**Background**

Hospital laboratories count and sort blood cells in hundreds of tubes a day. They need an automated hematology analyzer: a benchtop machine that takes closed tubes from a queue, mixes and samples each one, and reports the count. They choose it from a laboratory equipment catalogue. The maker builds instruments and expects to sell 600 a year.

**Goals**

- Count red cells, white cells and platelets, measure hemoglobin, and report the white-cell differential, nucleated red cells and reticulocytes.
- Hold at least 80 waiting tubes. Staff add new tubes and remove finished ones while counting goes on.
- Take standard 13 x 75 mm tubes with 16 mm caps, weighing up to 20 g, without opening them. Mix each one just before sampling.
- Draw no more than 250 microlitres from a queued tube, and no more than 150 from an open tube that is held up by hand.
- Let service staff reach power supplies and circuit boards without opening a liquid line.

**Constraints**

- Main machine, covers shut and hoses fitted: at most 800 mm wide, 1,050 mm deep and 800 mm high. A further 450 mm of bench width beside it is free for other equipment.
- Complete equipment: at most 120 kg.
- Supply: 230 V single phase, 800 W in all. Results leave by Ethernet.
- Rooms at 15 to 30 °C. Blood and reagent spills must be kept off mains parts.
- Removing the guard over the tube-handling parts must stop them without help from software. IEC 61010-1 applies.
- The maker can commission at most a dozen moulds, and its deburring drum takes no large panels.

# The design

## What one tube demands

Each tube must be identified, inverted, pierced and returned. Its blood must then be split for five cell dilutions and one hemoglobin reading. The smallest portion is 3.5 µL, so metering decides the fluid layout. The largest load on a tube is piercing: a 16 mm cylinder at 0.25 MPa gives 201 mm² × 0.25 = 50 N.

## Choices that fix the layout

| Question | Chosen | Alternative and why it loses |
|---|---|---|
| Queue | Racks of ten in two bays | One ring of 80 tubes at 20 mm pitch is 1,600/π = 509 mm across, and mixes finished tubes with waiting ones |
| Mixing | Lift and invert one tube | Inverting a rack swings a 200 mm length and needs ten tubes held |
| Metering | Fixed bores in a turning ceramic valve | A 6 mm syringe moves 0.28 µL per 0.01 mm motor step, 8% of the smallest portion |
| Air and vacuum | Separate pneumatic unit | Built onto the side, it makes 706 + 195 = 901 mm, over the 800 mm limit, and shakes the optical frame |

The sampler stands in front. Tube handling and the sampling valve are on the front of an upright fluid wall. Pumps and reservoirs fill the side bays, boards stand high at the rear, and the transformer and supplies lie low under a drained tray.

## Moving racks, then one tube

Each bay has 256 mm in front of the lane, enough for ten 25 mm racks. A pusher feeds them rearward, another steps a rack left in 20 mm pitches, and a third pushes it out. With 20 g tubes a full bay weighs about 33 N by estimate; at a friction coefficient of 0.3 it needs 10 N. The 0.26 N·m stepper on a 6.37 mm pulley radius gives 41 N at low speed.

The hand rises 90 mm. Its 16 mm cylinder, with a 6 mm rod, pulls with 173 × 0.25 = 43 N; the moving parts weigh about 8 N by estimate. A 12 mm cylinder reaches 25 mm and retracts with 85 × 0.25 = 21 N.

For mixing, a 0.12 N·m stepper through a 2:1 belt gives 0.24 N·m at low speed, of which I use up to 0.22 N·m over a 150° swing. A 20 g tube, gripped 40 mm below the pivot and with its centre about 56 mm below it, needs only 0.011 N·m, so the rest accelerates arm and tube.

The needle stands 112 mm from its cylinder's axis, so piercing puts 50 × 0.112 = 5.6 N·m on the size 12 carriage. Taken over half its 35 mm length, that is 320 N against a 2.84 kN rating.

## Splitting blood by geometry

The valve is a rotor between two fixed alumina discs. Three 1.7 mm and three 0.75 mm bores, each 8 mm long, hold 18 and 3.5 µL. A 30° turn carries each bore from the blood path to its own reagent line. One dose of 0.9 mL then gives 1:50 or about 1:250, and two give about 1:500.

A spring of 12.7 N/mm, compressed by 7 mm, presses the discs with 89 N. At a friction coefficient of 0.3, two faces at 13.8 mm mean radius take 2 × 0.3 × 89 × 0.0138 = 0.74 N·m. The cylinder's weaker stroke gives 151 × 0.25 × 0.045 = 1.7 N·m before its seal friction. Its end stops are outside the ceramic.

## Reaction, counting and liquid control

Five stirred chambers stand in a heated aluminium block, and the 0.9 mL doses for the optical channels pass a 41 °C heater first. Two 75 µm ruby apertures count cells electrically. A laser flow cell measures scatter and fluorescence on a 10 mm base, on rubber mounts.

A syringe holds 28.27 × 30 = 848 µL. Its piston sees 28.3 × 0.15 = 4 N at the 1.5 bar relief setting, while the screw drive is rated at 60 N. Stop collars keep the piston off the barrel's floor.

## Ten moulds and many flat sheets

| Pieces | Material | Process and consequence |
|---|---|---|
| Frame | DC01 steel, 2 mm | Laser and brake; clinch nuts replace threads in thin sheet |
| Outer panels | DC01 steel, 1.5 mm | Laser and brake; edges broken on a router, since the drum is too small |
| Deck, wet trays | 304 stainless | Laser and brake; resists spills |
| Hood, lower and sampler covers | ABS | Moulded, 3 to 3.5 mm walls with draft |
| Handling guard | PC | Moulded, so the mechanism stays visible |
| Rack, tube sleeves | ABS, PP | Moulded with tapered pockets |
| Chambers, reservoirs; paddles | Acrylic; POM | Moulded |
| Manifolds, pump plates, detector cells | Acrylic | Milled; passages stay visible |
| Tower, hand and piercer arms, heated block, optical base | 6061-T6 | Milled |
| Shaft, pistons; barrels, wash cups | Stainless; acrylic | Turned |
| Needle, probe, nozzles | 316 tube | Sawn |

That makes ten moulds. Motors, cylinders, rails, belts, waste and sheath pumps, valves, lenses and supplies are bought. So are the three valve discs, as one lapped set.

## Keeping wires dry and hoses short

Blood lines are 1.6 mm PTFE tube with a 0.5 mm bore, to limit their volume. Most harnesses and hoses pass the sheets in grommets. The moving rinse cup's hoses hang from a fixed bracket. No liquid hose but the tray's own drain runs under or behind the tray over the mains parts.

Each painted housing panel has its own earth lead. Two switches in series, one at the handling guard and one behind the hood's right rear edge, hold a relay. Opening either drops it, which cuts all seven steppers and vents the cylinders, without the controller. The hood needs its own switch, since opening it bares the sampling valve's 50 N drive. The plunger lets go after 1.2 mm, 253 mm below the hinges, so the hood's lower edge has then moved less than 2 mm.

The lenses are set with hood, top cover and optical lid off and a sample running. For this, service staff put a bridging plug in place of the hood switch's lead at the relay, and the guard's switch stays in force. The plug's upright grip is 70 mm long, and only 52 mm lie between its socket and the top cover, so that cover can't go back on over it. The valve's drive and the 5 mW laser are bare during this work; a temporary shield for the drive and laser protection to IEC 60825-1 have still to be designed.

## Building and opening it

Frame, trays and boards come first, then side-bay fluidics, lower front covers, sampling valve, optical bench, chambers and tube tower. The sampler is built aside, plugged in and strapped under the cabinet. The remaining covers follow.

The mains parts slide out on one tray through the lower rear hatch. A second hatch exposes the boards. The hood's three hinges give 7.5 N·m of friction against about 2.2 N·m of hood weight, by estimate, so it stays where it is left.

## Check against the brief

| Target | Verdict |
|---|---|
| Blood measurements | To be tested; every channel is provided |
| 80 waiting tubes | Met: 100 in ten racks; one rack is fitted, the others are accessories |
| Loading while counting | Met, between pusher strokes |
| 13 x 75 mm closed tubes, 20 g, mixed | Fit met: sleeves are 13.3 mm wide at the floor, and 16 mm caps stand at 20 mm pitch; grip and mixing quality to be tested |
| 250 µL and 150 µL | Set to 200 and 130 µL; to be tested |
| Service access | Met through two rear hatches |
| Main machine's size | Met: about 711 x 939 x 713 mm over screw heads and hoses, of 800 x 1,050 x 800 mm |
| Bench beside it | Met: 392 of 450 mm, including the gap and the trap |
| 120 kg | Met by estimate: 93 + 15.5 = 108.5 kg, and nine more racks add about 1 kg |
| 230 V, 800 W, Ethernet | Met by estimate: (281 + 88) W of low-voltage load at 80% efficiency, plus 214 W for the pneumatic unit, is 675 W |
| 15 to 30 °C rooms | To be tested |
| Spills kept off mains parts | Drained tray provided; to be tested |
| Guard stop | Not yet met: the relay cuts power and air without software, but hand and needle may still sink; stopping time and sinking to be tested |
| IEC 61010-1 | Not yet met: the guard leaves moving parts within reach, and protection for setting the lenses is still to be designed; all else to be tested |
| 600 a year, a dozen moulds | Met with ten moulds |

These weak spots stay open:

- The blood sensors stand about 117 µL apart, so a 130 µL manual draw leaves little for diluted ends. If portions prove diluted, the draw must rise, to 150 µL at most, or the line between the sensors must be shortened.
- The needle's side eye leaves about 0.5 mL in a tube. Smaller samples go to the manual probe.
- No axis has a brake, so hand and needle may sink slowly after a stop. Both upright cylinders need rod locks that grip when the air is vented and let go below the supplied 0.25 MPa, though many types need 0.3 MPa; these add length, for which room has to be found.
- The guard has a 133 mm wide notch. A finger may reach the hand, the piercer arm or the moving needle, which can press with up to 50 N. The guard must let racks through but keep fingers off these parts, at the notch and along the racks' way; a finger-probe test must show it.
- The hood stands about 830 mm high when open. The 800 mm limit is for shut covers, so the buyer must be asked whether that height is free.
- An open tube held up to the manual probe can rise until its floor touches the tip, so staff must lower it slightly until probe and rinse stroke are made 2 mm shorter.
- Throughput has not been timed, nor the wait between mixing and piercing, which lie two pitches apart. Hundreds of tubes a day and fresh mixing aren't shown until a full cycle is worked out and timed.

The model that follows has neither the rod locks nor the finger-safe guard yet, and it leaves out what service staff need for setting the lenses: the bridging plug, the drive's temporary shield and the laser protection. All of these must be made and tested before its release, and the hood's switch must be tested with them.

design.py (build123d, millimetres) builds the pieces and their assembly, and ends with product, the parts list, where each made piece names the folder of its shop programs. Its other words: bodies: what moves as one, the first standing still; joins: how the copies of a body hold; joints: a tree, each at 0 in the pose drawn; flexible: thin and springy; stops: copies that meet at the end of a range; loops: pins that close a linkage; couples: gears, screws, belts and cables; cables: drawn only; order: each copy with the way it comes from, and how far; show: about six seconds of the product at work; beside: lies by the product; prop: only held or worked on; carries: the load of its use; yearly: how many are made in a year; spec: the ratings, loads, sizes and flows of such a product; drives: what moves each axis; tools: tool points with their payload. Part 1 of 7:

FILE: design.py
"""Automated hematology analyzer: measuring cabinet, rack sampler and pneumatic unit."""
import functools
import itertools
import math
from collections import defaultdict
from contextlib import contextmanager

from build123d import *


# x runs right from the cabinet's middle, y rearward from the seam behind the hood, z up from the bench.
UP, DOWN, FRONT, REAR, LEFT, RIGHT = (0, 0, 1), (0, 0, -1), (0, -1, 0), (0, 1, 0), (-1, 0, 0), (1, 0, 0)
CUT = Mode.SUBTRACT
WHITE, PAINT, ZINC, STEEL, ALU, BLACK = "#d9d9d7 plastic", "#cdcecc paint", "zinc steel", "stainless steel", "aluminium", "black plastic"

# Sheet, walls and threads
T, SKIN = 2, 1.5  # frame and cover sheet; bends have an inside radius of one thickness
FLANGE = 20
WALL, HOOD_WALL, DRAFT = 3, 3.5, 1
BLEND, HOOD_BLEND = WALL / 2, HOOD_WALL / 2  # where moulded walls meet, the inside radius; the outside has one wall more
PITCH = {3: 0.5, 4: 0.7, 5: 0.8, 6: 1, 8: 1.25, 10: 1.5, 16: 1.5}
LOCKED, STOP_SCREW = "Screw with thread lock", "Stop screw with thread lock"  # on motors, idlers and carriages; a cap screw whose head is an end stop
CLEARANCE = {2.9: 3.5, 3: 3.4, 3.5: 4, 4: 4.5}
LENGTHS = [6, 8, 10, 12, 14, 16, 20, 25, 30, 35, 40, 45]
CLINCH = {3: (4.2, 6.3, 1.5), 4: (5.4, 7.9, 2)}  # self-clinching nuts: hole, body, height
STAINLESS_SHEETS = {"Reservoir shelf": T, "Syringe frame": T, "Lane guide": SKIN, "Tube backing": SKIN, "Leak tray": SKIN}
SHEETS = {**dict.fromkeys(("Base", "Fluid wall", "Left wall", "Right wall", "Card wall", "Shelf", "Sampler base", "Sampler chassis", "Cover bracket", "Cover stay", "Hood switch bracket", "Tie strap",
                           "Lift bracket", "Unit base", "Supply tray", "Tray runner"), T),
          **dict.fromkeys(("Left side cover", "Right side cover", "Top cover", "Rear panel", "Rear hatch", "Fan hatch", "Cover stiffener", "Guard", "Splash guard", "Unit cover",
                           "Unit side panel", "Unit front panel", "Gauge panel", "Unit rear panel"), SKIN), **STAINLESS_SHEETS}  # too thin for threads of their own
HOSE, MAIN_HOSE = 2.5, 4  # hoses are pushed onto barbed nipples, which are bonded into sockets of these sizes
NIPPLE_SHANK, NIPPLE_BARB, FINE_SHANK = 4, 5, 8
SAMPLE_LINE, STIFF_LINE = 1.6, 2  # PTFE tube of 0.5 bore for blood and dilutions, and of 1.0 bore for stain and syringes; short sleeves butt it to its nipples

# Cabinet
HALF, TOP, FLOOR = 353, 711, 20  # half width, height, upper face of the base
FOOT_H = FLOOR - T
FRONT_HALF, SEAM_GAP = 295, 5
CORNER_Y = 62  # the side covers slant back to here
BACK, BACK_TOP, STEP_Z = 436, 476, 480  # the rear panel steps out above STEP_Z
WALL_Y, SIDE_X, CARD_Y, SHELF_Z = 45, 250, 365, 472  # faces of fluid wall, side walls, card wall and shelf
ROOF = TOP - SKIN
PULLS = {1: (235, 174), -1: (215, 286)}  # flush pulls in the right and left side cover: y, z
PULL_W, PULL_H = 40, 66
STIFFENER_Y, STIFFENER_Z = (PULLS[-1][0], 370), (386, 642)  # three screw heads in the left side cover
FAN_AT, FAN_PITCH = [(-110, 600), (110, 600)], 105
CARD_ROWS, CARD_PITCH = (547, 649), 152  # the boards stand high at the rear, with the card wall between them and all liquid
HATCH_X, HATCH_Z, HATCH_LAP = 208, (42, 455), (20, 6)  # the opening to the middle of the cabinet; a hatch laps its opening at the sides, and above and below
FAN_HATCH_X, FAN_HATCH_Z = 225, (492, 698)  # the opening to the boards
SUPPLY_X, SUPPLY_Y, SUPPLY_Z = 200, (135, 431), 48  # the tray of the mains parts slides out through the hatch
RUNNER_X, RUNNER_W, RUNNER_STUD_Y, RUNNER_SCREW_Y = 130, 22, 145, 414
INLET_AT = (-70, 85)  # on the supply tray
EARTH_X = 218  # the base's earth studs stand beside the supply tray
# At the right air, vacuum, five reagents, waste and two stains; at the left the overflow and three reagents
BULKHEADS = [(300, 70 + 36 * k) for k in range(10)] + [(-320, z) for z in (100, 330, 366, 402)]
DATA_AT, SAMPLER_PLUG_AT = (295, 620), (-60, 52)  # network socket in the rear panel; the sampler's connector in the fluid wall
LEAK_Y, LEAK_Z, LEAK_DRAIN = (56, 400), 205, (-212, 100)  # the tray over the mains parts; no hose for liquid runs under it or behind it
BAY_TRAY_W, BAY_TRAY_L, BAY_TRAY_Y, BAY_TRAY_Z, BAY_DRAIN = 94, 344, 250, 30, 50  # a drained tray is the floor of each side bay
GROMMETS = {"Grommet": (10, SKIN), "Middle grommet": (24, T), "Large grommet": (39, T)}  # hole and sheet, for harness and tubing
FRONT_WAYS = [(-155, 465), (20, 565), (-200, 680), (115, 360), (100, 565), (205, 680), (-195, 225), (20, 670), (38, 470)]
FEED_WAY = (-83, 558)  # the flow cell's feed line goes straight through the fluid wall here
SIDE_WAYS = [(95, 440), (95, 660), (360, 440), (395, 570)]
SHELF_WAYS = [(-190, 110), (190, 110)]

# Hood and front covers
BARREL_R, BARREL_Y, BARREL_Z = 220, -132, 558  # the hood's front and its foremost line
SCOOP_R, SCOOP_X, SCOOP_Y = 1200, 130, -101  # the upright cylinder that cuts the oval
HOOD_EDGE_Z, APRON_Z, APRON_X, APRON_Y = 409, 335, -109, -12
PANEL_X, PANEL_Z, PANEL_Y = (13, 247), (479, 652), -92
SCREEN_AT = (87, 590.5)
SCREEN_X, SCREEN_Z = ((middle - size / 2, middle + size / 2) for middle, size in zip(SCREEN_AT, (117, 89)))
LCD_BOARD, LCD_BEZEL, LCD_VIEW, LCD_HOLES = (160, 109), (142, 103), (122, 92), (152, 101)  # standard 5.7 inch 320 x 240 module
SCREEN_BOSSES = [(SCREEN_AT[0] + i * LCD_HOLES[0] / 2, SCREEN_AT[1] + j * LCD_HOLES[1] / 2) for i in (-1, 1) for j in (-1, 1)]
LCD_DEPTH, SCREEN_BACK = 8, -80  # the bezel stands on the board, 0.5 behind the hood's wall
LAMP_AT = (-206, 435)
LAMP_TIES = [(LAMP_AT[0], -15), (LAMP_AT[0], 15), (-150, 31), (0, 31)]  # x, and angle on the barrel, of the mounts that hold its lead to the hood
HINGES, HINGE_Y, HINGE_Z = (-190, 0, 190), -8, TOP - HOOD_WALL - 4
HOOD_SWITCH_AT = (FRONT_HALF - 2, 450)  # x and z of the plunger, behind the hood's right rear edge
COVER_X, COVER_Y, COVER_Z = (-105, 140), -145, (197, 404)  # smoked cover
NOTCH_X, NOTCH_Z = (-45, 88), 240
RECESS_X, RECESS_Y, LEDGE_Z = (-274, -124), 30, 135
START_X, START_Z, START_Y = (-259, -135), (208, 326), 22
START_SCREWS = [(x, START_Z[1] - 9) for x in (START_X[0] + 9, START_X[1] - 9)]
START_SWITCH = (sum(START_X) / 2, 226)

# Sampler
TRAY_Y, RIM_Z = -436, 118
BAY_X, BAY_Y = (64, 268), -370  # sides and front of the right bay; the left one mirrors it
BAY_MID = sum(BAY_X) / 2
LANE_Y, LANE_HALF = -100, 13.5
PAD_HALF, PAD_Y, PAD_H = 56, (-350, -156), 2  # the raised field between the bays
PIPS, PIP_D, PIP_H = [(-250 + 50 * k, -62) for k in range(3)], 12, 1.2  # low caps behind the left bay
POST_H = 36  # standoffs under chassis and deck
CHASSIS_Z = FLOOR + POST_H + T
DECK_Z = CHASSIS_Z + POST_H + SKIN
POSTS = [(-278, -410), (278, -410), (0, -410), (-278, -230), (278, -230), (0, -230), (-278, -18), (0, -12), (236, -12)]
TRAY_BOSSES = [(x, y) for x in (-250, 30, 250) for y in (-395, -76) if (x, y) != (250, -76)]
GUARD_X, GUARD_Y, GUARD_Z = (-54, 38), -146, 172
SPLASH_X, SPLASH_Y = (68, COVER_X[1]), -34
CABLE_WAY_H = 34
SENSOR_WAY = (0, -130)  # the tube sensor's lead drops through the sampler here
RACK_L, RACK_W, RACK_H, RACK_FLOOR, TUBE_PITCH = 200, 25, 50, 4.5, 20
GROOVE_X, GROOVE_H, TOOTH_W = 90, 2.5, 8  # the step pusher runs in a groove across the rack's underside
RACK_EDGE = 0.8  # chamfer round its foot
# Sensors flush with the deck: a rack has come into the lane; the left bay is full; a rack is at the lane's end
RACK_EYES, EYE_POST_H = [(80, LANE_Y - 4), (-BAY_MID, BAY_Y + RACK_W / 2), (-260, LANE_Y - 4)], 30
STRAP_X, STRAP_W, STRAP_H, STRAP_Y = 246, 48, 15, (-380, 250)  # two channels under sampler and cabinet
STRAP_SCREWS = [(259, 56), (259, 68)]  # at the front of each side bay
TUBE_D, TUBE_L = 13, 75
POCKET_R, POCKET_BLEND, WINDOW_W = (7.7, 8.15), 0.9, 7.4  # pockets for tubes up to 15 mm, at floor and rim, the blend round their floors, and their barcode windows
TUBE_Z = DECK_Z + RACK_FLOOR
FEED_IN, STEP_TRAVEL, STEP_DONE, FEED_OUT = 260, 2 * BAY_MID, 8 * TUBE_PITCH, 30  # strokes
FINGER_X, FINGER_REACH = 55, 14.5  # fingers of the pushers, from the carriage's middle

# Belt drives: 2 mm pitch
PULLEY_R = 20 / math.pi  # pitch radius of 20 teeth
TENSION = 3  # length of the slots in which a motor is set to tension its belt
BELT_Z, RAIL_OFFSET = 5.5, 30  # belt above the plate; rail beside the belt's middle
RAIL_9 = dict(width=9, height=6.5, top=10, block=(29, 20), holes=(10, 15), pitch=20)  # MGN9C
RAIL_12 = dict(width=12, height=8, top=13, block=(35, 27), holes=(15, 20), pitch=25)  # MGN12C
# pulley centres, and the places along the belt of the rail's ends and of the carriage as drawn
DRIVES = {"Feed-in": (302, (5, 297), 21), "Step": (372, (4, 370), 194), "Feed-out": (80, (6, 76), 55), "Rinse": (150, (14, 134), 30)}

# Hand and piercer
TOWER_Y, TOWER_HALF, TOWER_Z = WALL_Y - 6, 90, (160, 432)
HAND_X, PIERCER_X = -4, -44
READER_X, TUBE_SENSOR_X = HAND_X + 3 * TUBE_PITCH, HAND_X + 2 * TUBE_PITCH  # each tube stops at both before the hand takes it
LIFT, REACH, SWING, PIERCE = 90, 25, 150, 100
PIVOT_Z, GRIP_DROP, MIXER_RISE = 286, 40, 48.6
SLIDE_Y = TOWER_Y - RAIL_12["top"]  # face of the upright carriages
LIFT_RAIL_X, LIFT_CARRIAGE_Z, PIERCER_CARRIAGE_Z = 12, 300, 295
CYLINDER_X, CYLINDER_Y, LIFT_SEAT_Z, PIERCER_SEAT_Z = 40, 12, 392, 365
HAND_SHELF_Z, REACH_CARRIAGE_Y = 254, -18
COMPACT_L, COMPACT_ROD, COMPACT_HOLES = 42, 3.5, 15.5  # compact cylinder, bore 12
REACH_Y = SLIDE_Y - T - COMPACT_L - COMPACT_ROD - REACH  # rear face of the reach plate
BLOCK_L, FLAG_DROP, CLIP_T = 28, 25.5, 0.25
JOURNAL = 8.006  # 8 k5, for 688 bearings
FITTING_H, FITTING_L = 8, 12  # head and thread of a compression fitting
NEEDLE_TIP_Z, WASH_Z = TUBE_Z + 3.5 + PIERCE, (185, 199)  # the point stops 2.5 over the tube's floor, and parks between the cup's ports
POINT_L, EYE, VENT = 3, 1, (55, 90)  # the needle's solid point; its side eye and vent groove, from the end of its tube
VENT_GROOVE, NOZZLE_BORE = (1, 0.35), 0.4  # the groove's width and depth
STAY_Z, STAY_Y = 250, -52  # lower screws of the smoked cover

# Sampling valve and manual probe
PROBE_X, PROBE_Y, VALVE_Z, PROBE_TIP_Z = -200, -18, 440, 267  # the probe reaches within 2 mm of the floor of a 75 mm tube
DRIP_Z = VALVE_Z - 44
DISC_D, DISC_T, PORT_R, STOP_R = 40, 8, 16, 9
VALVE_TURN, VALVE_LEVER, VALVE_ROD_Y = 30, 45, PROBE_Y + DISC_T  # the rod lies in the rotor's middle plane
VALVE_BORE, VALVE_ROD_D, VALVE_CASE, VALVE_HOLES = 16, 8, 29, 20  # its compact cylinder: bore, rod, side of the case and of the holes' square
YOKE_X, SAMPLE_BORE = (12.5, 20.5), 0.6
SPRING_WIRE, SPRING_D, SPRING_COILS, SPRING_FREE, SPRING_L = 1.6, 12, 4, 22, 15  # it keeps the discs shut until a syringe's relief valve opens
BLOOD_SENSORS, BLOOD_SENSOR_Y, BLOOD_LINE_Z = (0, -18), -31, 13  # close under the valve's two blood ports; the line's height over the drip tray
VALVE_STROKE = 2 * VALVE_LEVER * math.tan(math.radians(VALVE_TURN / 2))
RINSE, RINSE_BELT_X, RINSE_MOTOR_Z, CUP_Z = 86, -286, 540, 347  # at the end of the stroke the tip stands between the cup's ports
CUP_PORTS = [(7, 0, 3.5), (-7, 0, 9)]  # suction below the tip, rinse above it
HOSE_HANGER = (-264, -85, 575)  # the cup's two hoses hang from here, beside and behind the hood's wiring

# Fluidics and optics
CHAMBER_X, CHAMBER_Z, SAMPLE_MANIFOLD_Z = -110, 622, 530  # the sample manifold lies right under the chambers
CHAMBER_PITCH, CHAMBER_Y, CHAMBER_SCREW, CHAMBER_RIM = 40, -20, 14.5, 2.5
LID_PORT, STAINED = 7.5, (1, 3, 4)  # these chambers' stain joins the portion at a tee in the lid
PADDLE_DROP = 38.5  # under the lid's top: the paddle dips into one dose
BLOCK_H, HEATER_Z = 42, -27  # the heated block reaches under the chambers' floors
CHAMBERS = [CHAMBER_PITCH * (k - 2) for k in range(5)]
VALVE_ROW = [18 * (k - 4.5) for k in range(10)]
MANIFOLD_T, BACK_T, SIDE_PORT_Y, COMMON_Z, NOSE_DEPTH = 26, 3, -12.2, -7, 19
GALLERY, FINE_GALLERY = (1.5, 1.5), (1, 0.6)  # width and depth
SAMPLE_COMMONS = [-72, -36, 54]  # aperture syringe, drain of chambers 1 to 4, drain of chamber 5
PUMPS, PUMP_T, PUMP_BACK_T, SQUEEZED = [(36 * i, 18 * j) for i in (-1, 0, 1) for j in (-1, 1)], 20, 5, 0.8  # the 1 mm diaphragm is squeezed by 20%
DOSE, STAIN = (28, 3.25), (10, 0.8)  # width and depth of the domes; over the diaphragm, which stands 0.2 into them, they hold 0.9 mL and 18 microlitres
SEAT_RIM, DRAIN_W, DRAIN_DEPTH = 2, 1, 0.4  # the diaphragm's clamped rim; the groove that keeps the port open until a dome is empty
STAIN_PUMPS, DOSING_PUMPS = [STAIN, DOSE] * 3, [DOSE] * 6
LID_PORTS = [(0, -15), (0, 15), (15, 0)]  # inlet, dip hose and air of a reservoir
RESERVOIRS, RESERVOIR_Y, RESERVOIR_RIM, LID_SEAL_R = [-80, 0, 80], -44, 3.5, 25.75
SYRINGE, SYRINGE_H, SCREW_Y, PISTON_Y, GUIDE_X, SLIDE_Z = 30, 130, -26, -56, 16, (86, 100)
PISTON_D, PISTON_L = 6, SLIDE_Z[0] + 10
LEAD_IN, LEAD_ANGLE, LEAD_BLENDS = 2.5, 15, (0.4, 2)  # for the piston's ring, to ISO 3601-2: length, angle, and the radii at its tip and its shoulder
RELIEF_PORT_Z = -30  # a relief valve in each barrel limits the pressure behind a clot or a shut valve
BENCH_X, BENCH_Y, BENCH_T, BEAM_Z = (-140, 140), (-40, 200), 10, 25
BENCH_WAYS = [(-90, 60), (100, 170)]
CELL_STEM, TEE_SOCKET, TEE_BARB = 18, 5, 9  # the flow cell's inlet tube; a charging tee's socket, and the reach of its barbs
MOUNT_H = 15  # rubber mounts
BARREL_D, CENTRING = 16, 0.75  # laser and lenses can be set this far off their mounts' axes
BOARD_SIZE, BOARD_HOLES = (140, 100), [(x, y) for x in (-65, 65) for y in (-45, 45)]
PLUG_Y = 41  # plugs stand in a row along each long edge; their places along it follow
UPPER_PLUGS = {"Motor board": [30 * k - 45 for k in range(4)], "Valve board": [29 * k - 43 for k in range(4)], "Analog board": [14 * k - 49 for k in range(8)]}
LOWER_PLUGS = {"Motor board": [-50, -12, 36], "Valve board": [-53, -20, 14, 42, -41], "Analog board": [-50, -12, 30]}  # supply, bus, sensors, heater

# Pneumatic unit, from its front left corner
UNIT_AT, UNIT_W, UNIT_D, UNIT_Z = (480, -133, 0), 195, 395, (48, 333)
COLUMN_W, COLUMN_Y, COLUMN_BACK = 78, 26, 80
COLUMN_X, GAUGE_Z, KNOB_Z, RELIEF_Z, DRAIN_Z = 36, (298, 167), 234, 113, 77
SWITCH_AT, TRAP_AT, TRAP_WAY = (157, 101), (108, 165), (138, 195)
BLEED_AT, COMPRESSOR_STUD = (160, 38), (58, 0, 4)  # the vacuum regulator on the base; the earth stud on the compressor's foot
UNIT_SCREW_Z = 270  # high at the rear of both sides
LEAD_CLIP = (283, 283)  # y and z of the screw head in the left side
COIL_PITCH, COIL_H, COIL_D = 30, 130, 6

# ---------------------------------------------------------------- features
SKETCH_PLANES = {"X": Plane.YZ, "Y": Plane.XZ, "Z": Plane.XY}


def sketch_plane(axis, span):
    return SKETCH_PLANES[axis].offset(-max(span) if axis == "Y" else min(span))


def around(middle, size):
    return middle - size / 2, middle + size / 2


def block(x, y, z, mode=Mode.ADD):
    with Locations((sum(x) / 2, sum(y) / 2, sum(z) / 2)):
        Box(abs(x[1] - x[0]), abs(y[1] - y[0]), abs(z[1] - z[0]), mode=mode)


def rounds(d, starts, way, length, mode=Mode.ADD):
    """Pins, bosses or holes of one size."""
    with Locations(*[Location(Plane(start, z_dir=way)) for start in starts]):
        Cylinder(d / 2, length, align=(Align.CENTER, Align.CENTER, Align.MIN), mode=mode)


def outline(corners):
    """A sketch through corners (u, v), or (u, v, radius) where they are rounded."""
    points = [c[:2] for c in corners]
    turn = sum(a[0] * b[1] - a[1] * b[0] for a, b in zip(points, points[1:] + points[:1]))
    with BuildSketch() as sketch:
        Polygon(*(points if turn > 0 else points[::-1]), align=None)
        for u, v, radius in [c for c in corners if len(c) == 3]:
            fillet(sketch.vertices().sort_by_distance((u, v, 0))[0], radius)
    return sketch.sketch


def plate(axis, corners, span, mode=Mode.ADD):
    """An outline square to the axis, extruded over a span of that axis."""
    plane = sketch_plane(axis, span)
    extrude(plane * outline(corners), abs(span[1] - span[0]), dir=plane.z_dir, mode=mode)


def oblong(u, v, *radius):
    return [(u[0], v[0], *radius), (u[1], v[0], *radius), (u[1], v[1], *radius), (u[0], v[1], *radius)]


def channels(plane, paths, width, depth):
    """Grooves that an end mill cuts along these paths, under a plane."""
    with BuildSketch() as sketch:
        for a, b in (map(Vector, leg) for path in paths for leg in itertools.pairwise(path)):
            with Locations((a + b) / 2):
                SlotCenterToCenter((b - a).length, width, math.degrees(math.atan2((b - a).Y, (b - a).X)))
    extrude(plane * sketch.sketch, depth, dir=-plane.z_dir, mode=CUT)


def mirrored(corners):
    """An outline that is symmetric in u, from its right half."""
    return corners + [(-c[0], *c[1:]) for c in corners[::-1]]


def folded(axis, line, t, span, radius=None):
    """Bent sheet: the line is one face, and the metal lies to its left (to its right if t is negative)."""
    radius = radius or abs(t)
    points = [Vector(p) for p in line]
    ways = [(b - a).normalized() for a, b in zip(points, points[1:])]
    near, far = [], []
    for point, before, after in zip(points, ways[:1] + ways, ways + ways[-1:]):
        other = point + Vector(0, 0, t).cross(before + after) / (1 + before.dot(after))
        turn = before.cross(after).Z * t
        radii = [(), ()] if abs(turn) < 1e-9 else [(radius + abs(t),), (radius,)][::1 if turn > 0 else -1]
        near.append((point.X, point.Y, *radii[0]))
        far.append((other.X, other.Y, *radii[1]))
    plate(axis, near + far[::-1], span)


def turned(profile, mode=Mode.ADD):
    """A profile of (radius, z), revolved about z."""
    revolve(Plane.XZ * outline(profile), Axis.Z, mode=mode)


def tub(axis, u, v, start, end, corner, edge=0, draft=DRAFT):
    """A drafted box with round corners, u by v at start, narrowing toward end."""
    plane = sketch_plane(axis, (start, start))
    way = Vector(*[(end - start) * (axis == name) for name in "XYZ"]).normalized()
    with BuildPart(mode=Mode.PRIVATE) as body:
        with BuildSketch(Plane(plane.from_local_coords((sum(u) / 2, sum(v) / 2)), plane.x_dir, way)):
            RectangleRounded(u[1] - u[0], v[1] - v[0], corner)
        extrude(amount=abs(end - start), taper=draft)
        if edge:
            fillet(body.faces().sort_by(Axis((0, 0, 0), way))[-1].edges(), edge)
    return body.part


def square(side):
    return [(x, y) for x in (-side / 2, side / 2) for y in (-side / 2, side / 2)]


def inset(span, by):
    return span[0] + by, span[1] - by


def lean(length, angle=DRAFT):
    return length * math.tan(math.radians(angle))


def polar(radius, angle):
    return radius * math.cos(math.radians(angle)), radius * math.sin(math.radians(angle))


def screw_holes(name):
    """The clearance, tapped and pilot holes that the fastenings give this piece."""
    series = defaultdict(list)
    for start, way, d, depth, kind in HOLES[name]:
        series[d, depth, way].append(start)
        if kind == "tapped":
            series[round(d - PITCH[d], 1), depth + 2.5 * PITCH[d], way].append(start)
    for (d, depth, way), starts in series.items():
        rounds(d, starts, way, depth, CUT)
    for place, d, depth in SLOTS[name]:
        channels(Plane(place), [[(-TENSION / 2, 0), (TENSION / 2, 0)]], d, depth)


# ---------------------------------------------------------------- placing and fastening
COPIES, HOLES, BODIES, PLACE, BODY = defaultdict(list), defaultdict(list), defaultdict(list), {}, {}
JOINS, JOINTS, LOOPS, STOPS, COUPLES, MOTORS, ORDER, SCREWS = [], [], [], [], [], [], [], {}
FRAMES, STEPS, SLOTS, FITTED, PREFITTED = [Location()], [ORDER], defaultdict(list), {}, {}


def numbers(vector, digits=4):
    return tuple(round(v, digits) + 0 for v in vector)


def point(at, frame=None):
    return numbers(((frame or FRAMES[-1]) * Pos(*at)).position)


def direction(way, frame=None, length=1):
    return numbers(Vector(point(Vector(way) * 1000, frame)).sub(point((0, 0, 0), frame)) * length / 1000, 6)


def facing(at, way, x=None):
    return Location(Plane(at, x_dir=x, z_dir=way))


def piece_of(copy):
    return copy.rpartition("-")[0]


@contextmanager
def frame(place):
    """What follows is placed in a module's own coordinates."""
    FRAMES.append(FRAMES[-1] * place)
    yield
    FRAMES.pop()


@contextmanager
def group(name, way=UP, path=None):
    """What follows is built aside, and then comes in from that way."""
    STEPS.append([])
    yield
    steps = STEPS.pop()
    STEPS[-1] += [{"group": name, "steps": steps}, {"put": ["@" + name], **({"path": [direction(move) for move in path]} if path else {"from": direction(way), "travel": 900})}]


def put_all(piece, places, way=UP, body="frame", along=False, **words):
    """Copies of a piece, fitted in one step; along adds them to the step before."""
    names = []
    for place in places:
        COPIES[piece].append(FRAMES[-1] * place)
        name = f"{piece}-{len(COPIES[piece])}"
        PLACE[name], BODY[name] = COPIES[piece][-1], body
        BODIES[body].append(name)
        names.append(name)
    if along:
        STEPS[-1][-1]["put"] += names
    else:
        STEPS[-1].append({"put": list(names), **({} if {"in_place", "path"} & set(words) else {"from": direction(way), "travel": 900}), **words})
    FITTED.update(dict.fromkeys(names, (STEPS[-1], STEPS[-1][-1])))
    return names


def put(piece, place=Location(), way=UP, body="frame", **words):
    return put_all(piece, [place], way, body, **words)[0]


def hole(copy, at, way, d, depth, kind="plain"):
    own = PLACE[copy].inverse() * FRAMES[-1]
    entry = (numbers(point(at, own), 3), direction(way, own), d, depth, kind)
    if entry not in HOLES[piece_of(copy)]:
        HOLES[piece_of(copy)].append(entry)


def prefit(piece, sheet, places, way):
    """What goes into a sheet at the bench, before that sheet is fitted."""
    if sheet not in PREFITTED:
        steps, step = FITTED[sheet]
        PREFITTED[sheet], step["put"] = [{"put": [sheet]}], [f"@fitted {sheet}"]
        steps.insert(steps.index(step), {"group": f"fitted {sheet}", "steps": PREFITTED[sheet]})
    STEPS.append(PREFITTED[sheet])
    names = put_all(piece, places, way, BODY[sheet], travel=14)
    steps = STEPS.pop()
    for twin in [step for step in steps[1:-1] if piece_of(step["put"][0]) == piece and step["from"] == steps[-1]["from"]]:
        twin["put"] += steps.pop()["put"]
    return names


def clinched(piece, sheet, d, mouths, way, toward):
    """Fasteners pressed in from the far face of a sheet whose holes begin at these mouths."""
    t = SHEETS[piece_of(sheet)]
    for at in mouths:
        hole(sheet, Vector(at) - Vector(way) * 0.1, way, d, t + 0.2)
    names = prefit(piece, sheet, [facing(Vector(at) + Vector(way) * t, toward) for at in mouths], way)
    JOINS.extend([name, sheet, "press"] for name in names)
    return names


def clinch_nuts(sheet, d, mouths, way):
    clinched(f"{'Hard clinch' if piece_of(sheet) in STAINLESS_SHEETS else 'Clinch'} nut M{d:g}", sheet, CLINCH[d][0], mouths, way, way)


def grommets(piece, sheet, mouths, way):
    for at in mouths:
        hole(sheet, at, -Vector(way), *GROMMETS[piece])
    prefit(piece, sheet, [facing(at, way) for at in mouths], way)


def nipples(copy, mouths, piece="Hose nipple"):
    """Bonded at the bench into a copy's sockets, each given by its mouth and its way out, in that copy's coordinates."""
    for at, way in mouths:
        with frame(FRAMES[-1].inverse() * PLACE[copy]):
            JOINS.append([*prefit(piece, copy, [facing(at, way)], Vector(way).normalized()), copy, "glue"])


def screws(size, heads, way, grip, through, into, head="Screw"):
    """Screws whose heads bear at these points, through a grip of pieces and into a thread. In sheet that is a clinch nut, which sets their length."""
    d, *length = (float(v) for v in size.lstrip("M").split("x"))
    mouths, tapping = [Vector(at) + Vector(way) * grip for at in heads], head == "Tapping screw"
    if piece_of(into) in SHEETS:
        length = next(stock for stock in LENGTHS if stock >= grip + SHEETS[piece_of(into)] + CLINCH[d][2])
        size = f"M{d:g}x{length}"
        clinch_nuts(into, d, mouths, way)
    else:
        length, = length
        for at in mouths:
            hole(into, at, way, 0.8 * d if tapping else int(d), length - grip + 1, "pilot" if tapping else "tapped")
    SCREWS[f"{head} {size}"] = {"Screw": "ISO7380", LOCKED: "ISO7380", "Cap screw": "ISO4762", STOP_SCREW: "ISO4762", "Tapping screw": "TAPPING", "Set screw": "ISO4026"}[head] + " " + size
    for at, copy in itertools.product(heads, through):
        hole(copy, Vector(at) - Vector(way) * 0.2, way, CLEARANCE[d], grip + 0.4)
    return put_all(f"{head} {size}", [facing(at, -Vector(way)) for at in heads], -Vector(way), BODY[into], travel=length + 4)


def joint(name, kind, on, at, axis, span=None, **words):
    JOINTS.append({"name": name, "type": kind, "on": on, "moves": name, "at": point(at), "axis": direction(axis), **({"range": list(span)} if span else {}), **words})


def drive(name, fixed, moving, rated, peak, speed):
    MOTORS.append({"joint": name, "by": [fixed, moving], "rated": rated, "peak": peak, "speed": speed, "brake": False})


def thread(d, start, end, male=True, pitch=None):
    return {"male": male, "d": d, "pitch": pitch or PITCH[d], "from": list(start), "to": list(end)}


def tapped_threads(name):
    return [thread(d, start, numbers(Vector(start) + Vector(way) * depth), False) for start, way, d, depth, kind in HOLES[name] if kind == "tapped"]


def make_screw(name):
    """Button head, socket cap, pan-head tapping or set screw."""
    head, size = name.rsplit(" ", 1)
    d, length = (float(v) for v in size.lstrip("M").split("x"))
    shank = [(0, -length), (0.38 * d, -length), (d / 2, 0.12 * d - length), (d / 2, 0)]
    crown = {"Screw": [(0.95 * d, 0), (0.95 * d, 0.1 * d), (0.75 * d, 0.38 * d), (0.4 * d, 0.55 * d)], "Set screw": [],
             "Cap screw": [(0.75 * d + 0.5, 0), (0.75 * d + 0.5, d)], "Tapping screw": [(0.94 * d, 0), (0.94 * d, 0.48 * d), (0.64 * d, 0.83 * d)]}[{LOCKED: "Screw", STOP_SCREW: "Cap screw"}.get(head, head)]
    top = crown[-1][1] if crown else 0
    with BuildPart() as part:
        turned(shank + crown + [(0, top)])
        plate("Z", [polar(0.3 * d, 60 * k) for k in range(6)], (top - 0.35 * d, top), CUT)
    return part.part


def nut(d, flats, height):
    with BuildPart() as part:
        plate("Z", [polar(flats / math.sqrt(3), 60 * k) for k in range(6)], (0, height))
        rounds(d, [(0, 0, 0)], UP, height, CUT)
    return part.part

# ---------------------------------------------------------------- hood and front covers
def hood_barrel(wall):
    """The hood's barrel with its apron, nose, oval and panel recess, at a depth of wall under the skin."""
    with BuildSketch() as side:
        with Locations((BARREL_Y + BARREL_R, BARREL_Z)):
            Circle(BARREL_R - wall)
        add(outline(oblong((APRON_Y + wall, WALL_Y), (APRON_Z - 30, BARREL_Z))))
        add(outline([(WALL_Y, APRON_Z - 30), (WALL_Y, TOP - wall + lean(WALL_Y - HINGE_Y)), (-200, TOP - wall - lean(200 + HINGE_Y)), (-200, APRON_Z - 30)]), mode=Mode.INTERSECT)
        fillet(side.vertices().sort_by_distance((-70, TOP, 0))[0], 18 - wall)
        fillet(side.vertices().sort_by_distance((APRON_Y, APRON_Z + 28, 0))[0], 24 + wall)
    with BuildPart() as body:
        extrude(Plane.YZ * side.sketch, FRONT_HALF + 5, both=True)
        half = FRONT_HALF - wall
        plate("Z", mirrored([(half + lean(WALL_Y), WALL_Y), (half - lean(200), -200)]), (0, TOP + 10), Mode.INTERSECT)
        fillet([e for e in body.edges() if abs(e.center().X) > half - 10 and e.center().Y < WALL_Y - 1 and e.center().Z > APRON_Z - 29], 12 - wall)
        rounds(2 * (SCOOP_R + wall), [(SCOOP_X, SCOOP_Y - SCOOP_R, HOOD_EDGE_Z)], UP, TOP - HOOD_EDGE_Z, CUT)
        add(tub("Y", inset(PANEL_X, -4 - wall), inset(PANEL_Z, -4 - wall), PANEL_Y - 28, PANEL_Y + wall, 10 + wall, HOOD_BLEND + wall, 8), mode=CUT)
        scoop = next(face for face in body.faces() if face.inner_wires())
        fillet(scoop.inner_wires()[0].edges(), HOOD_BLEND + HOOD_WALL - wall)
        if wall:
            fillet(next(face for face in body.faces() if face.inner_wires()).outer_wire().edges(), HOOD_BLEND)
        with Locations((PROBE_X, 8, APRON_Z + 30)):
            Cone(52 - wall, 58 - wall, 80)
        fillet([e for e in body.edges(Select.NEW) if e.center().Y < APRON_Y + wall + 1], HOOD_BLEND + wall)
    return body.part


@functools.cache
def hood_skin():
    with BuildPart() as skin:
        add(hood_barrel(0))
        block((-400, 400), (0, 100), (0, 800), CUT)
        plate("X", [(10, 0), (10, APRON_Z - lean(10, 3)), (-200, APRON_Z + lean(200, 3)), (-200, 0)], (-400, 400), CUT)
        add(tub("Y", (APRON_X - lean(150, 3), 400), (200, HOOD_EDGE_Z + lean(150, 3)), -150, 10, 14, draft=3), mode=CUT)
    return skin.part


def make_hood():
    with BuildPart() as part:
        add(hood_skin())
        add(hood_barrel(HOOD_WALL), mode=CUT)
        with BuildPart():  # the display's bosses; the left ones lean on the side of the panel's recess
            for x, z in SCREEN_BOSSES:
                with Locations(facing((x, SCREEN_BACK, z), FRONT)):
                    reach = SCREEN_BACK - PANEL_Y + (14 if x < PANEL_X[0] else -1)
                    Cone(3, 3 + lean(reach), reach, align=(Align.CENTER, Align.CENTER, Align.MIN))
            add(hood_skin(), mode=Mode.INTERSECT)
        plate("Y", oblong(inset(SCREEN_X, -1), inset(SCREEN_Z, -1), 1), (PANEL_Y - 1, PANEL_Y + HOOD_WALL + 0.1), CUT)
        plate("Y", oblong(around(200, 24), around(500, 6), 2), (PANEL_Y - 1, PANEL_Y + HOOD_WALL + 0.1), CUT)  # for the keypad's tail
        rounds(6.1, [(LAMP_AT[0], -120, LAMP_AT[1])], REAR, 50, CUT)
        screw_holes("Hood")
    return part.part


def make_keypad():
    with BuildPart() as part:
        face = PANEL_Y - 1.2
        plate("Y", oblong(inset(PANEL_X, 1.5), inset(PANEL_Z, 1.5), 5), (face, PANEL_Y))
        keys = [(x, 540 + 19 * k) for x in (180, 204, 228) for k in range(6)] + [(42 + 30 * k, 508) for k in range(7)]
        with BuildSketch(sketch_plane("Y", (face, face))):
            with Locations(*keys):
                RectangleRounded(19, 13, 4)
        extrude(amount=1)
        block(inset(SCREEN_X, -0.5), (face, PANEL_Y), inset(SCREEN_Z, -0.5), CUT)
    return part.part


def make_screen_surround():
    with BuildPart() as part:
        span = (PANEL_Y - 2.7, PANEL_Y - 1.2)
        plate("Y", oblong(inset(SCREEN_X, -7.5), (SCREEN_Z[0] - 19, SCREEN_Z[1] + 7), 3), span)
        plate("Y", oblong(SCREEN_X, SCREEN_Z, 1), span, CUT)
        for k in range(5):  # openings over the soft keys
            plate("Y", oblong(around(sum(SCREEN_X) / 2 + 23 * (k - 2), 14), around(SCREEN_Z[0] - 10, 7), 2), span, CUT)
    return part.part


def make_display():
    with BuildPart() as part:
        face = SCREEN_BACK - LCD_DEPTH
        for size, span, mode in ((LCD_BOARD, (SCREEN_BACK, SCREEN_BACK + 1.6), Mode.ADD), (LCD_BEZEL, (face, SCREEN_BACK), Mode.ADD), (LCD_VIEW, (face, face + 0.8), CUT)):
            block(around(SCREEN_AT[0], size[0]), span, around(SCREEN_AT[1], size[1]), mode)
        block(around(SCREEN_AT[0], 30), (SCREEN_BACK + 1.6, SCREEN_BACK + 9), around(SCREEN_Z[1], 8))
        screw_holes("Display")
    return part.part


def make_tie_mount():
    """With its tie, drawn shut round the lead."""
    with BuildPart() as part:
        block((-5, 5), (-5, 5), (0, 2))
        plate("Y", oblong((-3, 3), (1, 8.5)), (-1.5, 1.5))
        rounds(3.5, [(0, -2, 5.5)], REAR, 4, CUT)
    return part.part


def make_ready_lamp():
    with BuildPart() as part:
        rounds(6, [(0, 0, 0)], UP, 16)
        fillet(part.edges().sort_by(Axis.Z)[0], 1.5)
    return part.part


HINGE = "concealed friction hinge 50 mm, 2.5 N m, with a stop at 90 degrees"


def make_hinge_fixed_leaf():
    """The hood's rear edge swings down into its crook and stops on it."""
    with BuildPart() as part:
        top = ROOF - HINGE_Z
        plate("X", [(36, top), (13, top), (13, HINGE_Y), (-2, HINGE_Y), (-2, HINGE_Y - 2), (15, HINGE_Y - 2), (15, top - 4), (36, top - 4)], (-25, 25))
        for side in (-1, 1):
            block((side * 10.2, side * 25), (-2, 1.8), (HINGE_Y, 0))
            rounds(7.6, [(side * 10.2, 0, 0)], (side, 0, 0), 14.8)
        rounds(4, [(-25, 0, 0)], RIGHT, 50)
        screw_holes("Hinge fixed leaf")
    return part.part


def make_hinge_moving_leaf():
    with BuildPart() as part:
        block((-25, 25), (-26, -4.5), (-0.5, 4))
        block((-10, 10), (-4.5, 0), (2, 3.7))
        rounds(7.6, [(-10, 0, 0)], RIGHT, 20)
        rounds(4.06, [(-10, 0, 0)], RIGHT, 20, CUT)
        screw_holes("Hinge moving leaf")
    return part.part


def smoked_body(wall):
    left, right = inset(COVER_X, wall)
    depth = -COVER_Y
    with BuildPart() as body:
        plate("Z", [(left, -2), (left + lean(depth), COVER_Y + wall, 40 - wall), (right - lean(depth), COVER_Y + wall, 40 - wall), (right, -2)], (COVER_Z[0] - 20, COVER_Z[1] + 20))
        plate("X", [(0, COVER_Z[1] - wall), (-200, COVER_Z[1] - wall - lean(200)), (-200, 500), (0, 500)], (-200, 200), CUT)
        fillet([e for e in body.faces().sort_by(Axis.Z)[-1].edges() if e.center().Y < -3], 8 - wall)
    return body.part


@functools.cache
def smoked_skin():
    with BuildPart() as skin:
        add(smoked_body(0))
        plate("X", [(0, COVER_Z[0] - lean(100, 3)), (-200, COVER_Z[0] + lean(100, 3)), (-200, 0), (0, 0)], (-200, 200), CUT)
    return skin.part


def make_piercer_cover():
    with BuildPart() as part:
        add(smoked_skin())
        add(smoked_body(WALL), mode=CUT)
        plate("Y", oblong(NOTCH_X, (COVER_Z[0] - 20, NOTCH_Z), 8), (COVER_Y - 1, COVER_Y + 12), CUT)
        screw_holes("Piercer cover")
    return part.part


LOWER_Z = RIM_Z + 1  # the lower covers stand clear of the sampler
RIGHT_TABS = [(180, HOOD_EDGE_Z + 9), (260, HOOD_EDGE_Z + 9), (COVER_X[1] - 5, LOWER_Z + 26)]
LEFT_TABS = [(-284, APRON_Z + 19), (COVER_X[0] + 4, LOWER_Z + 26), (COVER_X[0] + 4, 320)]


def right_body(wall):
    face, reach = -40, 145
    with BuildPart() as body:
        add(tub("Y", inset((COVER_X[1] + 2, FRONT_HALF), wall), inset((LOWER_Z, HOOD_EDGE_Z - 2), wall), WALL_Y, face + wall, 10 - wall, 6 - wall))
        scoop = outline([(0, 170 - wall), (reach - 16 + wall, 170 - wall), (reach + wall, 205, 30 + wall), (reach + wall, 362, 30 + wall), (reach - 16 + wall, 395 + wall), (0, 395 + wall)])
        axis = Plane((220, face + 11 - reach, 0), FRONT, LEFT)
        revolve(axis * scoop, Axis(axis.origin, UP), mode=CUT)
    return body.part


def tabs(places):
    for x, z in places:
        add(tub("Y", around(x, 20), around(z, 26), WALL_Y, WALL_Y - WALL, 4))


@functools.cache
def right_skin():
    with BuildPart() as skin:
        add(right_body(0))
        tabs(RIGHT_TABS)
    return skin.part


def make_right_cover():
    with BuildPart() as part:
        add(right_skin())
        add(right_body(WALL), mode=CUT)
        screw_holes("Right cover")
    return part.part


def left_body(wall):
    span = inset((-FRONT_HALF, COVER_X[0] - 3), wall)
    with BuildPart() as body:
        add(tub("Y", span, inset((LOWER_Z, APRON_Z + 10), wall), WALL_Y, wall, 7 - wall))
        add(tub("Y", inset(RECESS_X, -wall), (LEDGE_Z - wall, 500), -1, RECESS_Y + wall, 6 + wall, 2 + wall, 3), mode=CUT)
        recess_top = [e for e in body.edges() if e.center().Z > APRON_Z and span[0] + 10 < e.center().X < span[1] - 8 and wall + 1 < e.center().Y < WALL_Y - 1]
        fillet(body.faces().sort_by(Axis.Y)[0].edges() + recess_top, BLEND + WALL - wall)
    return body.part


@functools.cache
def left_skin():
    with BuildPart() as skin:
        add(left_body(0))
        for x, z in START_SCREWS:
            add(tub("Y", around(x, 8), around(z, 8), RECESS_Y + 1, START_Y, 3.9))
        tabs(LEFT_TABS)
    return skin.part


def make_left_cover():
    with BuildPart() as part:
        add(left_skin())
        add(left_body(WALL), mode=CUT)
        rounds(10.2, [(START_SWITCH[0], RECESS_Y - 1, START_SWITCH[1])], REAR, WALL + 2, CUT)
        screw_holes("Left cover")
    return part.part


def make_start_plate():
    """It hangs by its two horns and springs back onto the start switch."""
    with BuildPart() as part:
        span = (START_Y - 2, START_Y)
        plate("Y", oblong(START_X, START_Z, 4), span)
        plate("Y", oblong(inset(START_X, 20), (250, START_Z[1] + 60), 41), span, CUT)
        screw_holes("Start plate")
    return part.part


def make_start_switch():
    with BuildPart() as part:
        block((-7, 7), (-7, 7), (-9, 0))
        turned([(0, 0), (5, 0), (5, 8.5), (2, 8.5), (2, 11), (0, 11)])
    return part.part


def make_panel_nut():
    return nut(10, 16, 5)


# ---------------------------------------------------------------- cabinet, inside
INNER, INNER_BACK = HALF - SKIN, BACK - SKIN


def make_base():
    with BuildPart() as part:
        under, rim = FLOOR - T, FLOOR + FLANGE
        plate("Z", mirrored([(FRONT_HALF, 4), (INNER - 5, CORNER_Y + 2), (INNER - 5, INNER_BACK - 5)]), (under, FLOOR))
        folded("Y", [(-INNER, rim), (-INNER, under), (INNER, under), (INNER, rim)], T, (CORNER_Y + 8, INNER_BACK - 10))
        folded("X", [(300, under), (INNER_BACK, under), (INNER_BACK, rim)], T, (10 - INNER, INNER - 10))
        screw_holes("Base")
    return part.part


def make_fluid_wall():
    with BuildPart() as part:
        plate("Y", oblong((-330, 330), (FLOOR + 5, ROOF - 5), 3), (WALL_Y, WALL_Y + T))
        folded("X", [(WALL_Y + FLANGE, ROOF), (WALL_Y, ROOF), (WALL_Y, FLOOR), (WALL_Y + FLANGE, FLOOR)], T, (25 - SIDE_X, SIDE_X - 25))
        plate("Y", oblong(around(SAMPLER_PLUG_AT[0], 41), around(SAMPLER_PLUG_AT[1], 31), 1), (WALL_Y, WALL_Y + T), CUT)
        screw_holes("Fluid wall")
    return part.part


def side_wall(side):
    face, lip, front = side * SIDE_X, side * (SIDE_X - FLANGE), WALL_Y + T
    plate("X", oblong((front + 5, INNER_BACK - 5), (FLOOR + 5, ROOF - 5)), (face - side * T, face))
    folded("Y", [(lip, FLOOR), (face, FLOOR), (face, ROOF), (lip, ROOF)], side * T, (front + 24, INNER_BACK - 24))
    folded("Z", [(lip, front), (face, front), (face, INNER_BACK), (lip, INNER_BACK)], side * T, (FLOOR + 26, ROOF - 26))


def make_left_wall():
    with BuildPart() as part:
        side_wall(-1)
        screw_holes("Left wall")
    return part.part


def make_right_wall():
    with BuildPart() as part:
        side_wall(1)
        screw_holes("Right wall")
    return part.part


def make_card_wall():
    with BuildPart() as part:
        folded("Z", mirrored([(SIDE_X - T, CARD_Y - FLANGE), (SIDE_X - T, CARD_Y)]), T, (CARD_ROWS[0] - 52, CARD_ROWS[1] + 52))
        screw_holes("Card wall")
    return part.part


def make_shelf():
    with BuildPart() as part:
        folded("Y", mirrored([(SIDE_X - T, SHELF_Z - FLANGE), (SIDE_X - T, SHELF_Z)]), T, (WALL_Y + 75, CARD_Y - 30))
        plate("Z", oblong((5 + T - SIDE_X, SIDE_X - T - 5), (WALL_Y + 24, CARD_Y - 5), 3), (SHELF_Z - T, SHELF_Z))
        screw_holes("Shelf")
    return part.part


def make_leak_tray():
    """It roofs the transformer and both supplies, and drains through the base. The sealant in its four corners is left off"""
    with BuildPart() as part:
        folded("Y", mirrored([(SIDE_X - T, LEAK_Z + FLANGE), (SIDE_X - T, LEAK_Z)]), -SKIN, inset(LEAK_Y, 4))
        folded("X", [(LEAK_Y[0], LEAK_Z + 12), (LEAK_Y[0], LEAK_Z), (LEAK_Y[1], LEAK_Z), (LEAK_Y[1], LEAK_Z + 12)], SKIN, (4 + T - SIDE_X, SIDE_X - T - 4))
        rounds(MAIN_HOSE, [(*LEAK_DRAIN, LEAK_Z)], UP, SKIN, CUT)
        screw_holes("Leak tray")
    return part.part


def make_bay_tray():
    """From the side wall outward; it drains through the base. The sealant in its four corners is left off"""
    with BuildPart() as part:
        ends = around(0, BAY_TRAY_L)
        folded("Y", [(0, 28), (0, 0), (BAY_TRAY_W, 0), (BAY_TRAY_W, 12)], SKIN, inset(ends, 4))
        folded("X", [(ends[0], 12), (ends[0], 0), (ends[1], 0), (ends[1], 12)], SKIN, (4, BAY_TRAY_W - 4))
        rounds(MAIN_HOSE, [(BAY_DRAIN, 0, 0)], UP, SKIN, CUT)
        screw_holes("Bay tray")
    return part.part


def make_tray_runner():
    with BuildPart() as part:
        web, top = RUNNER_W / 2, SUPPLY_Z - T
        folded("Y", [(web + FLANGE, FLOOR), (web - T, FLOOR), (web - T, top - T), (-web, top - T)], -T, (SUPPLY_Y[0], SUPPLY_Y[1] - 7))
        screw_holes("Tray runner")
    return part.part


def make_tray_stud():
    with BuildPart() as part:
        turned([(0, 0), (2.7, 0), (2.7, T), (1.5, T), (1.5, 2 * T + 0.3), (2.6, 2 * T + 0.3), (2.6, 2 * T + 1.8), (0, 2 * T + 1.8)])
    return part.part


def make_supply_tray():
    """Two slots in its front edge run under the heads of the runners' studs; the upstand at its rear carries the mains inlet."""
    with BuildPart() as part:
        (front, rear), under = SUPPLY_Y, SUPPLY_Z - T
        folded("Y", mirrored([(SUPPLY_X, under + FLANGE), (SUPPLY_X, under)]), -T, (front, rear - 7))
        folded("X", [(rear - 20, under), (rear, under), (rear, INLET_AT[1] + 22)], T, around(INLET_AT[0], 80))
        plate("Y", oblong(around(INLET_AT[0], 48), around(INLET_AT[1], 28), 1), (rear - T, rear), CUT)
        for x in (-RUNNER_X, RUNNER_X):
            plate("Z", [(x + u, y, *r) for u, y, *r in mirrored([(6, front), (1.7, front + 6), (1.7, RUNNER_STUD_Y + 2.5, 1)])], (under, SUPPLY_Z), CUT)
        screw_holes("Supply tray")
    return part.part


def side_cover(side):
    face = side * HALF
    folded("Z", [(side * (FRONT_HALF + SEAM_GAP), 2), (face, CORNER_Y), (face, BACK)], side * SKIN, (FLOOR - T, ROOF - 4), 12)
    plate("X", oblong((BACK - 10, BACK_TOP), (STEP_Z, ROOF - 4)), (face - side * SKIN, face))
    folded("Y", [(face, ROOF - 30), (face, ROOF), (face - side * FLANGE, ROOF)], side * SKIN, (CORNER_Y + 12, BACK_TOP - 26))
    plate("X", oblong(around(PULLS[side][0], PULL_W + 0.4), around(PULLS[side][1], PULL_H + 0.4), 2), (face - side * SKIN, face), CUT)


def make_left_side_cover():
    with BuildPart() as part:
        side_cover(-1)
        screw_holes("Left side cover")
    return part.part


def make_right_side_cover():
    with BuildPart() as part:
        side_cover(1)
        screw_holes("Right side cover")
    return part.part


def make_cover_stiffener():
    """It lies behind the three screws of the left side cover"""
    face, (front, rear), (low, high) = SKIN - HALF, STIFFENER_Y, STIFFENER_Z
    with BuildPart() as part:
        folded("Z", [(face + 12, front - 15), (face, front - 15), (face, front + 12)], -SKIN, (low - 14, high + 8))
        folded("Y", [(face + 12, high + 15), (face, high + 15), (face, high - 12)], SKIN, (front - 8, rear + 14))
        screw_holes("Cover stiffener")
    return part.part


def make_flush_pull():
    with BuildPart() as part:
        plate("Y", oblong(around(0, PULL_W + 5), around(0, PULL_H + 5), 4), (-1, 0))
        plate("Y", oblong(around(0, PULL_W), around(0, PULL_H), 3), (0, 12))
        plate("Y", oblong(around(0, PULL_W - 4), around(0, PULL_H - 4), 2), (-1, 10), CUT)
    return part.part


def make_top_cover():
    with BuildPart() as part:
        plate("Z", mirrored([(FRONT_HALF + SEAM_GAP, 2, 2), (HALF, CORNER_Y, 12), (HALF, BACK_TOP, 2)]), (ROOF, TOP))
        screw_holes("Top cover")
    return part.part

def make_rear_panel():
    with BuildPart() as part:
        folded("X", [(BACK, FLOOR - T), (BACK, STEP_Z), (BACK_TOP, STEP_Z), (BACK_TOP, ROOF), (BACK_TOP - FLANGE, ROOF)], SKIN, (0.5 - INNER, INNER - 0.5))
        plate("Y", oblong((-HATCH_X, HATCH_X), HATCH_Z, 4), (INNER_BACK, BACK), CUT)
        plate("Y", oblong((-FAN_HATCH_X, FAN_HATCH_X), FAN_HATCH_Z, 2), (BACK_TOP - SKIN, BACK_TOP), CUT)
        rounds(10.2, [(x, BACK, z) for x, z in BULKHEADS], FRONT, SKIN, CUT)
        rounds(24, [(DATA_AT[0], BACK_TOP, DATA_AT[1])], FRONT, SKIN, CUT)
        screw_holes("Rear panel")
    return part.part


def hatch(half, heights, face, vents):
    span = (face, face + SKIN)
    plate("Y", oblong(inset((-half, half), -HATCH_LAP[0]), inset(heights, -HATCH_LAP[1]), 4), span)
    for x, z, length in vents:
        plate("Y", oblong(around(x, round(length)), around(z, 5), 2), span, CUT)


def make_rear_hatch():
    """The mains plug goes through its window, so it comes off only when that is pulled"""
    with BuildPart() as part:
        hatch(HATCH_X, HATCH_Z, BACK, [(x, 120 + 10 * k, 100) for x in (-120, 0, 120) for k in range(8)])
        plate("Y", oblong(around(INLET_AT[0], 50), around(INLET_AT[1], 26), 2), (BACK, BACK + SKIN), CUT)
        screw_holes("Rear hatch")
    return part.part


def make_fan_hatch():
    with BuildPart() as part:
        hatch(FAN_HATCH_X, FAN_HATCH_Z, BACK_TOP, [(x, z + 10 * k, 2 * math.sqrt(56 ** 2 - (10 * k) ** 2)) for x, z in FAN_AT for k in range(-5, 6)])
        screw_holes("Fan hatch")
    return part.part


def make_foot():
    with BuildPart() as part:
        turned([(0, -FOOT_H), (17, -FOOT_H, 2), (19, 0), (3, 0), (3, 8), (0, 8)])
    return part.part


def grommet(name):
    r, t = GROMMETS[name][0] / 2, GROMMETS[name][1]
    turned([(r - 1.5, -t - 1.5), (r, -t - 1.5), (r + 0.7, -t), (r, -t), (r, 0), (r + 1.5, 0), (r + 1.5, 1.5), (r - 1.5, 1.5)])


def make_grommet():
    with BuildPart() as part:
        grommet("Grommet")
    return part.part


def make_middle_grommet():
    with BuildPart() as part:
        grommet("Middle grommet")
    return part.part


def make_large_grommet():
    with BuildPart() as part:
        grommet("Large grommet")
    return part.part


def make_foot_nut():
    return nut(6, 10, 5.2)


def clinch_nut(d):
    shank, body, height = CLINCH[d]
    turned([(d / 2, -0.9), (shank / 2, -0.9), (shank / 2, 0), (body / 2, 0), (body / 2, height), (d / 2, height)])


def make_clinch_nut_m3():
    with BuildPart() as part:
        clinch_nut(3)
    return part.part


def make_clinch_nut_m4():
    with BuildPart() as part:
        clinch_nut(4)
    return part.part


def make_hard_clinch_nut_m3():
    with BuildPart() as part:
        clinch_nut(3)
    return part.part


def make_earth_stud():
    with BuildPart() as part:
        turned([(0, 0), (2, 0), (2, 7.5), (1.55, 8), (0, 8)])
    return part.part


def make_earth_nut():
    """With its captive toothed washer."""
    with BuildPart() as part:
        turned([(2, 0), (4, 0), (4, 0.6), (2, 0.6)])
        with Locations((0, 0, 0.6)):
            add(nut(4, 7, 3.2))
    return part.part


def make_nut_m6():
    return nut(6, 10, 3)


def make_bulkhead_fitting():
    with BuildPart() as part:
        turned([(1.25, -18), (MAIN_HOSE / 2, -18), (MAIN_HOSE / 2, -9), (5, -9), (5, 0), (8, 0), (8, 4), (3, 4), (3, 14), (2, 14), (2, -6), (1.25, -7)])
    return part.part


def make_mains_inlet():
    with BuildPart() as part:
        block((-23.5, 23.5), (-13.5, 13.5), (-30, 0))
        plate("Z", oblong((-34, 34), (-16, 16), 4), (0, 2.5))
        plate("Z", [(-21, -8), (3, -8), (3, 4), (-1, 8), (-17, 8), (-21, 4)], (-14, 2.5), CUT)
        block((9, 19), (-8, 8), (2.5, 5))
        screw_holes("Mains inlet")
    return part.part


def make_data_socket():
    with BuildPart() as part:
        plate("Z", oblong((-24, 24), (-14, 14), 4), (0, 2))
        rounds(23.6, [(0, 0, 0)], DOWN, 32)
        for span in ((-12, 2), (-32, -18)):
            block((-6, 6), (-4.5, 4.5), span, CUT)
        screw_holes("Data socket")
    return part.part


def make_sampler_connector():
    """Socket and plug, mated."""
    with BuildPart() as part:
        plate("Z", oblong((-31, 31), (-17, 17), 3), (0, 2))
        block((-20, 20), (-15, 15), (-12, 12))
        screw_holes("Sampler connector")
    return part.part


def make_guard_relay():
    with BuildPart() as part:
        plate("Z", oblong((-34, 34), (-17, 17), 3), (0, 2))
        block((-25, 25), (-17, 17), (2, 36))
        screw_holes("Guard relay")
    return part.part


def make_dump_valve():
    with BuildPart() as part:
        block((-22, 22), (-2, 0), (-11, 11))
        block((-12, 12), (-24, -2), (-16, 16))
        rounds(20, [(0, -24, 0)], FRONT, 28)
        screw_holes("Dump valve")
    return part.part


def in_line_body(d, height):
    """A valve or switch on its foot, with a barb above and one below."""
    block((-20, 20), (-2, 0), (-8, 8))
    rounds(d, [(0, -2, 0)], FRONT, height)
    rounds(HOSE, [(0, -10, -17)], UP, 34)


def make_vent_valve():
    with BuildPart() as part:
        in_line_body(20, 34)
        screw_holes("Vent valve")
    return part.part
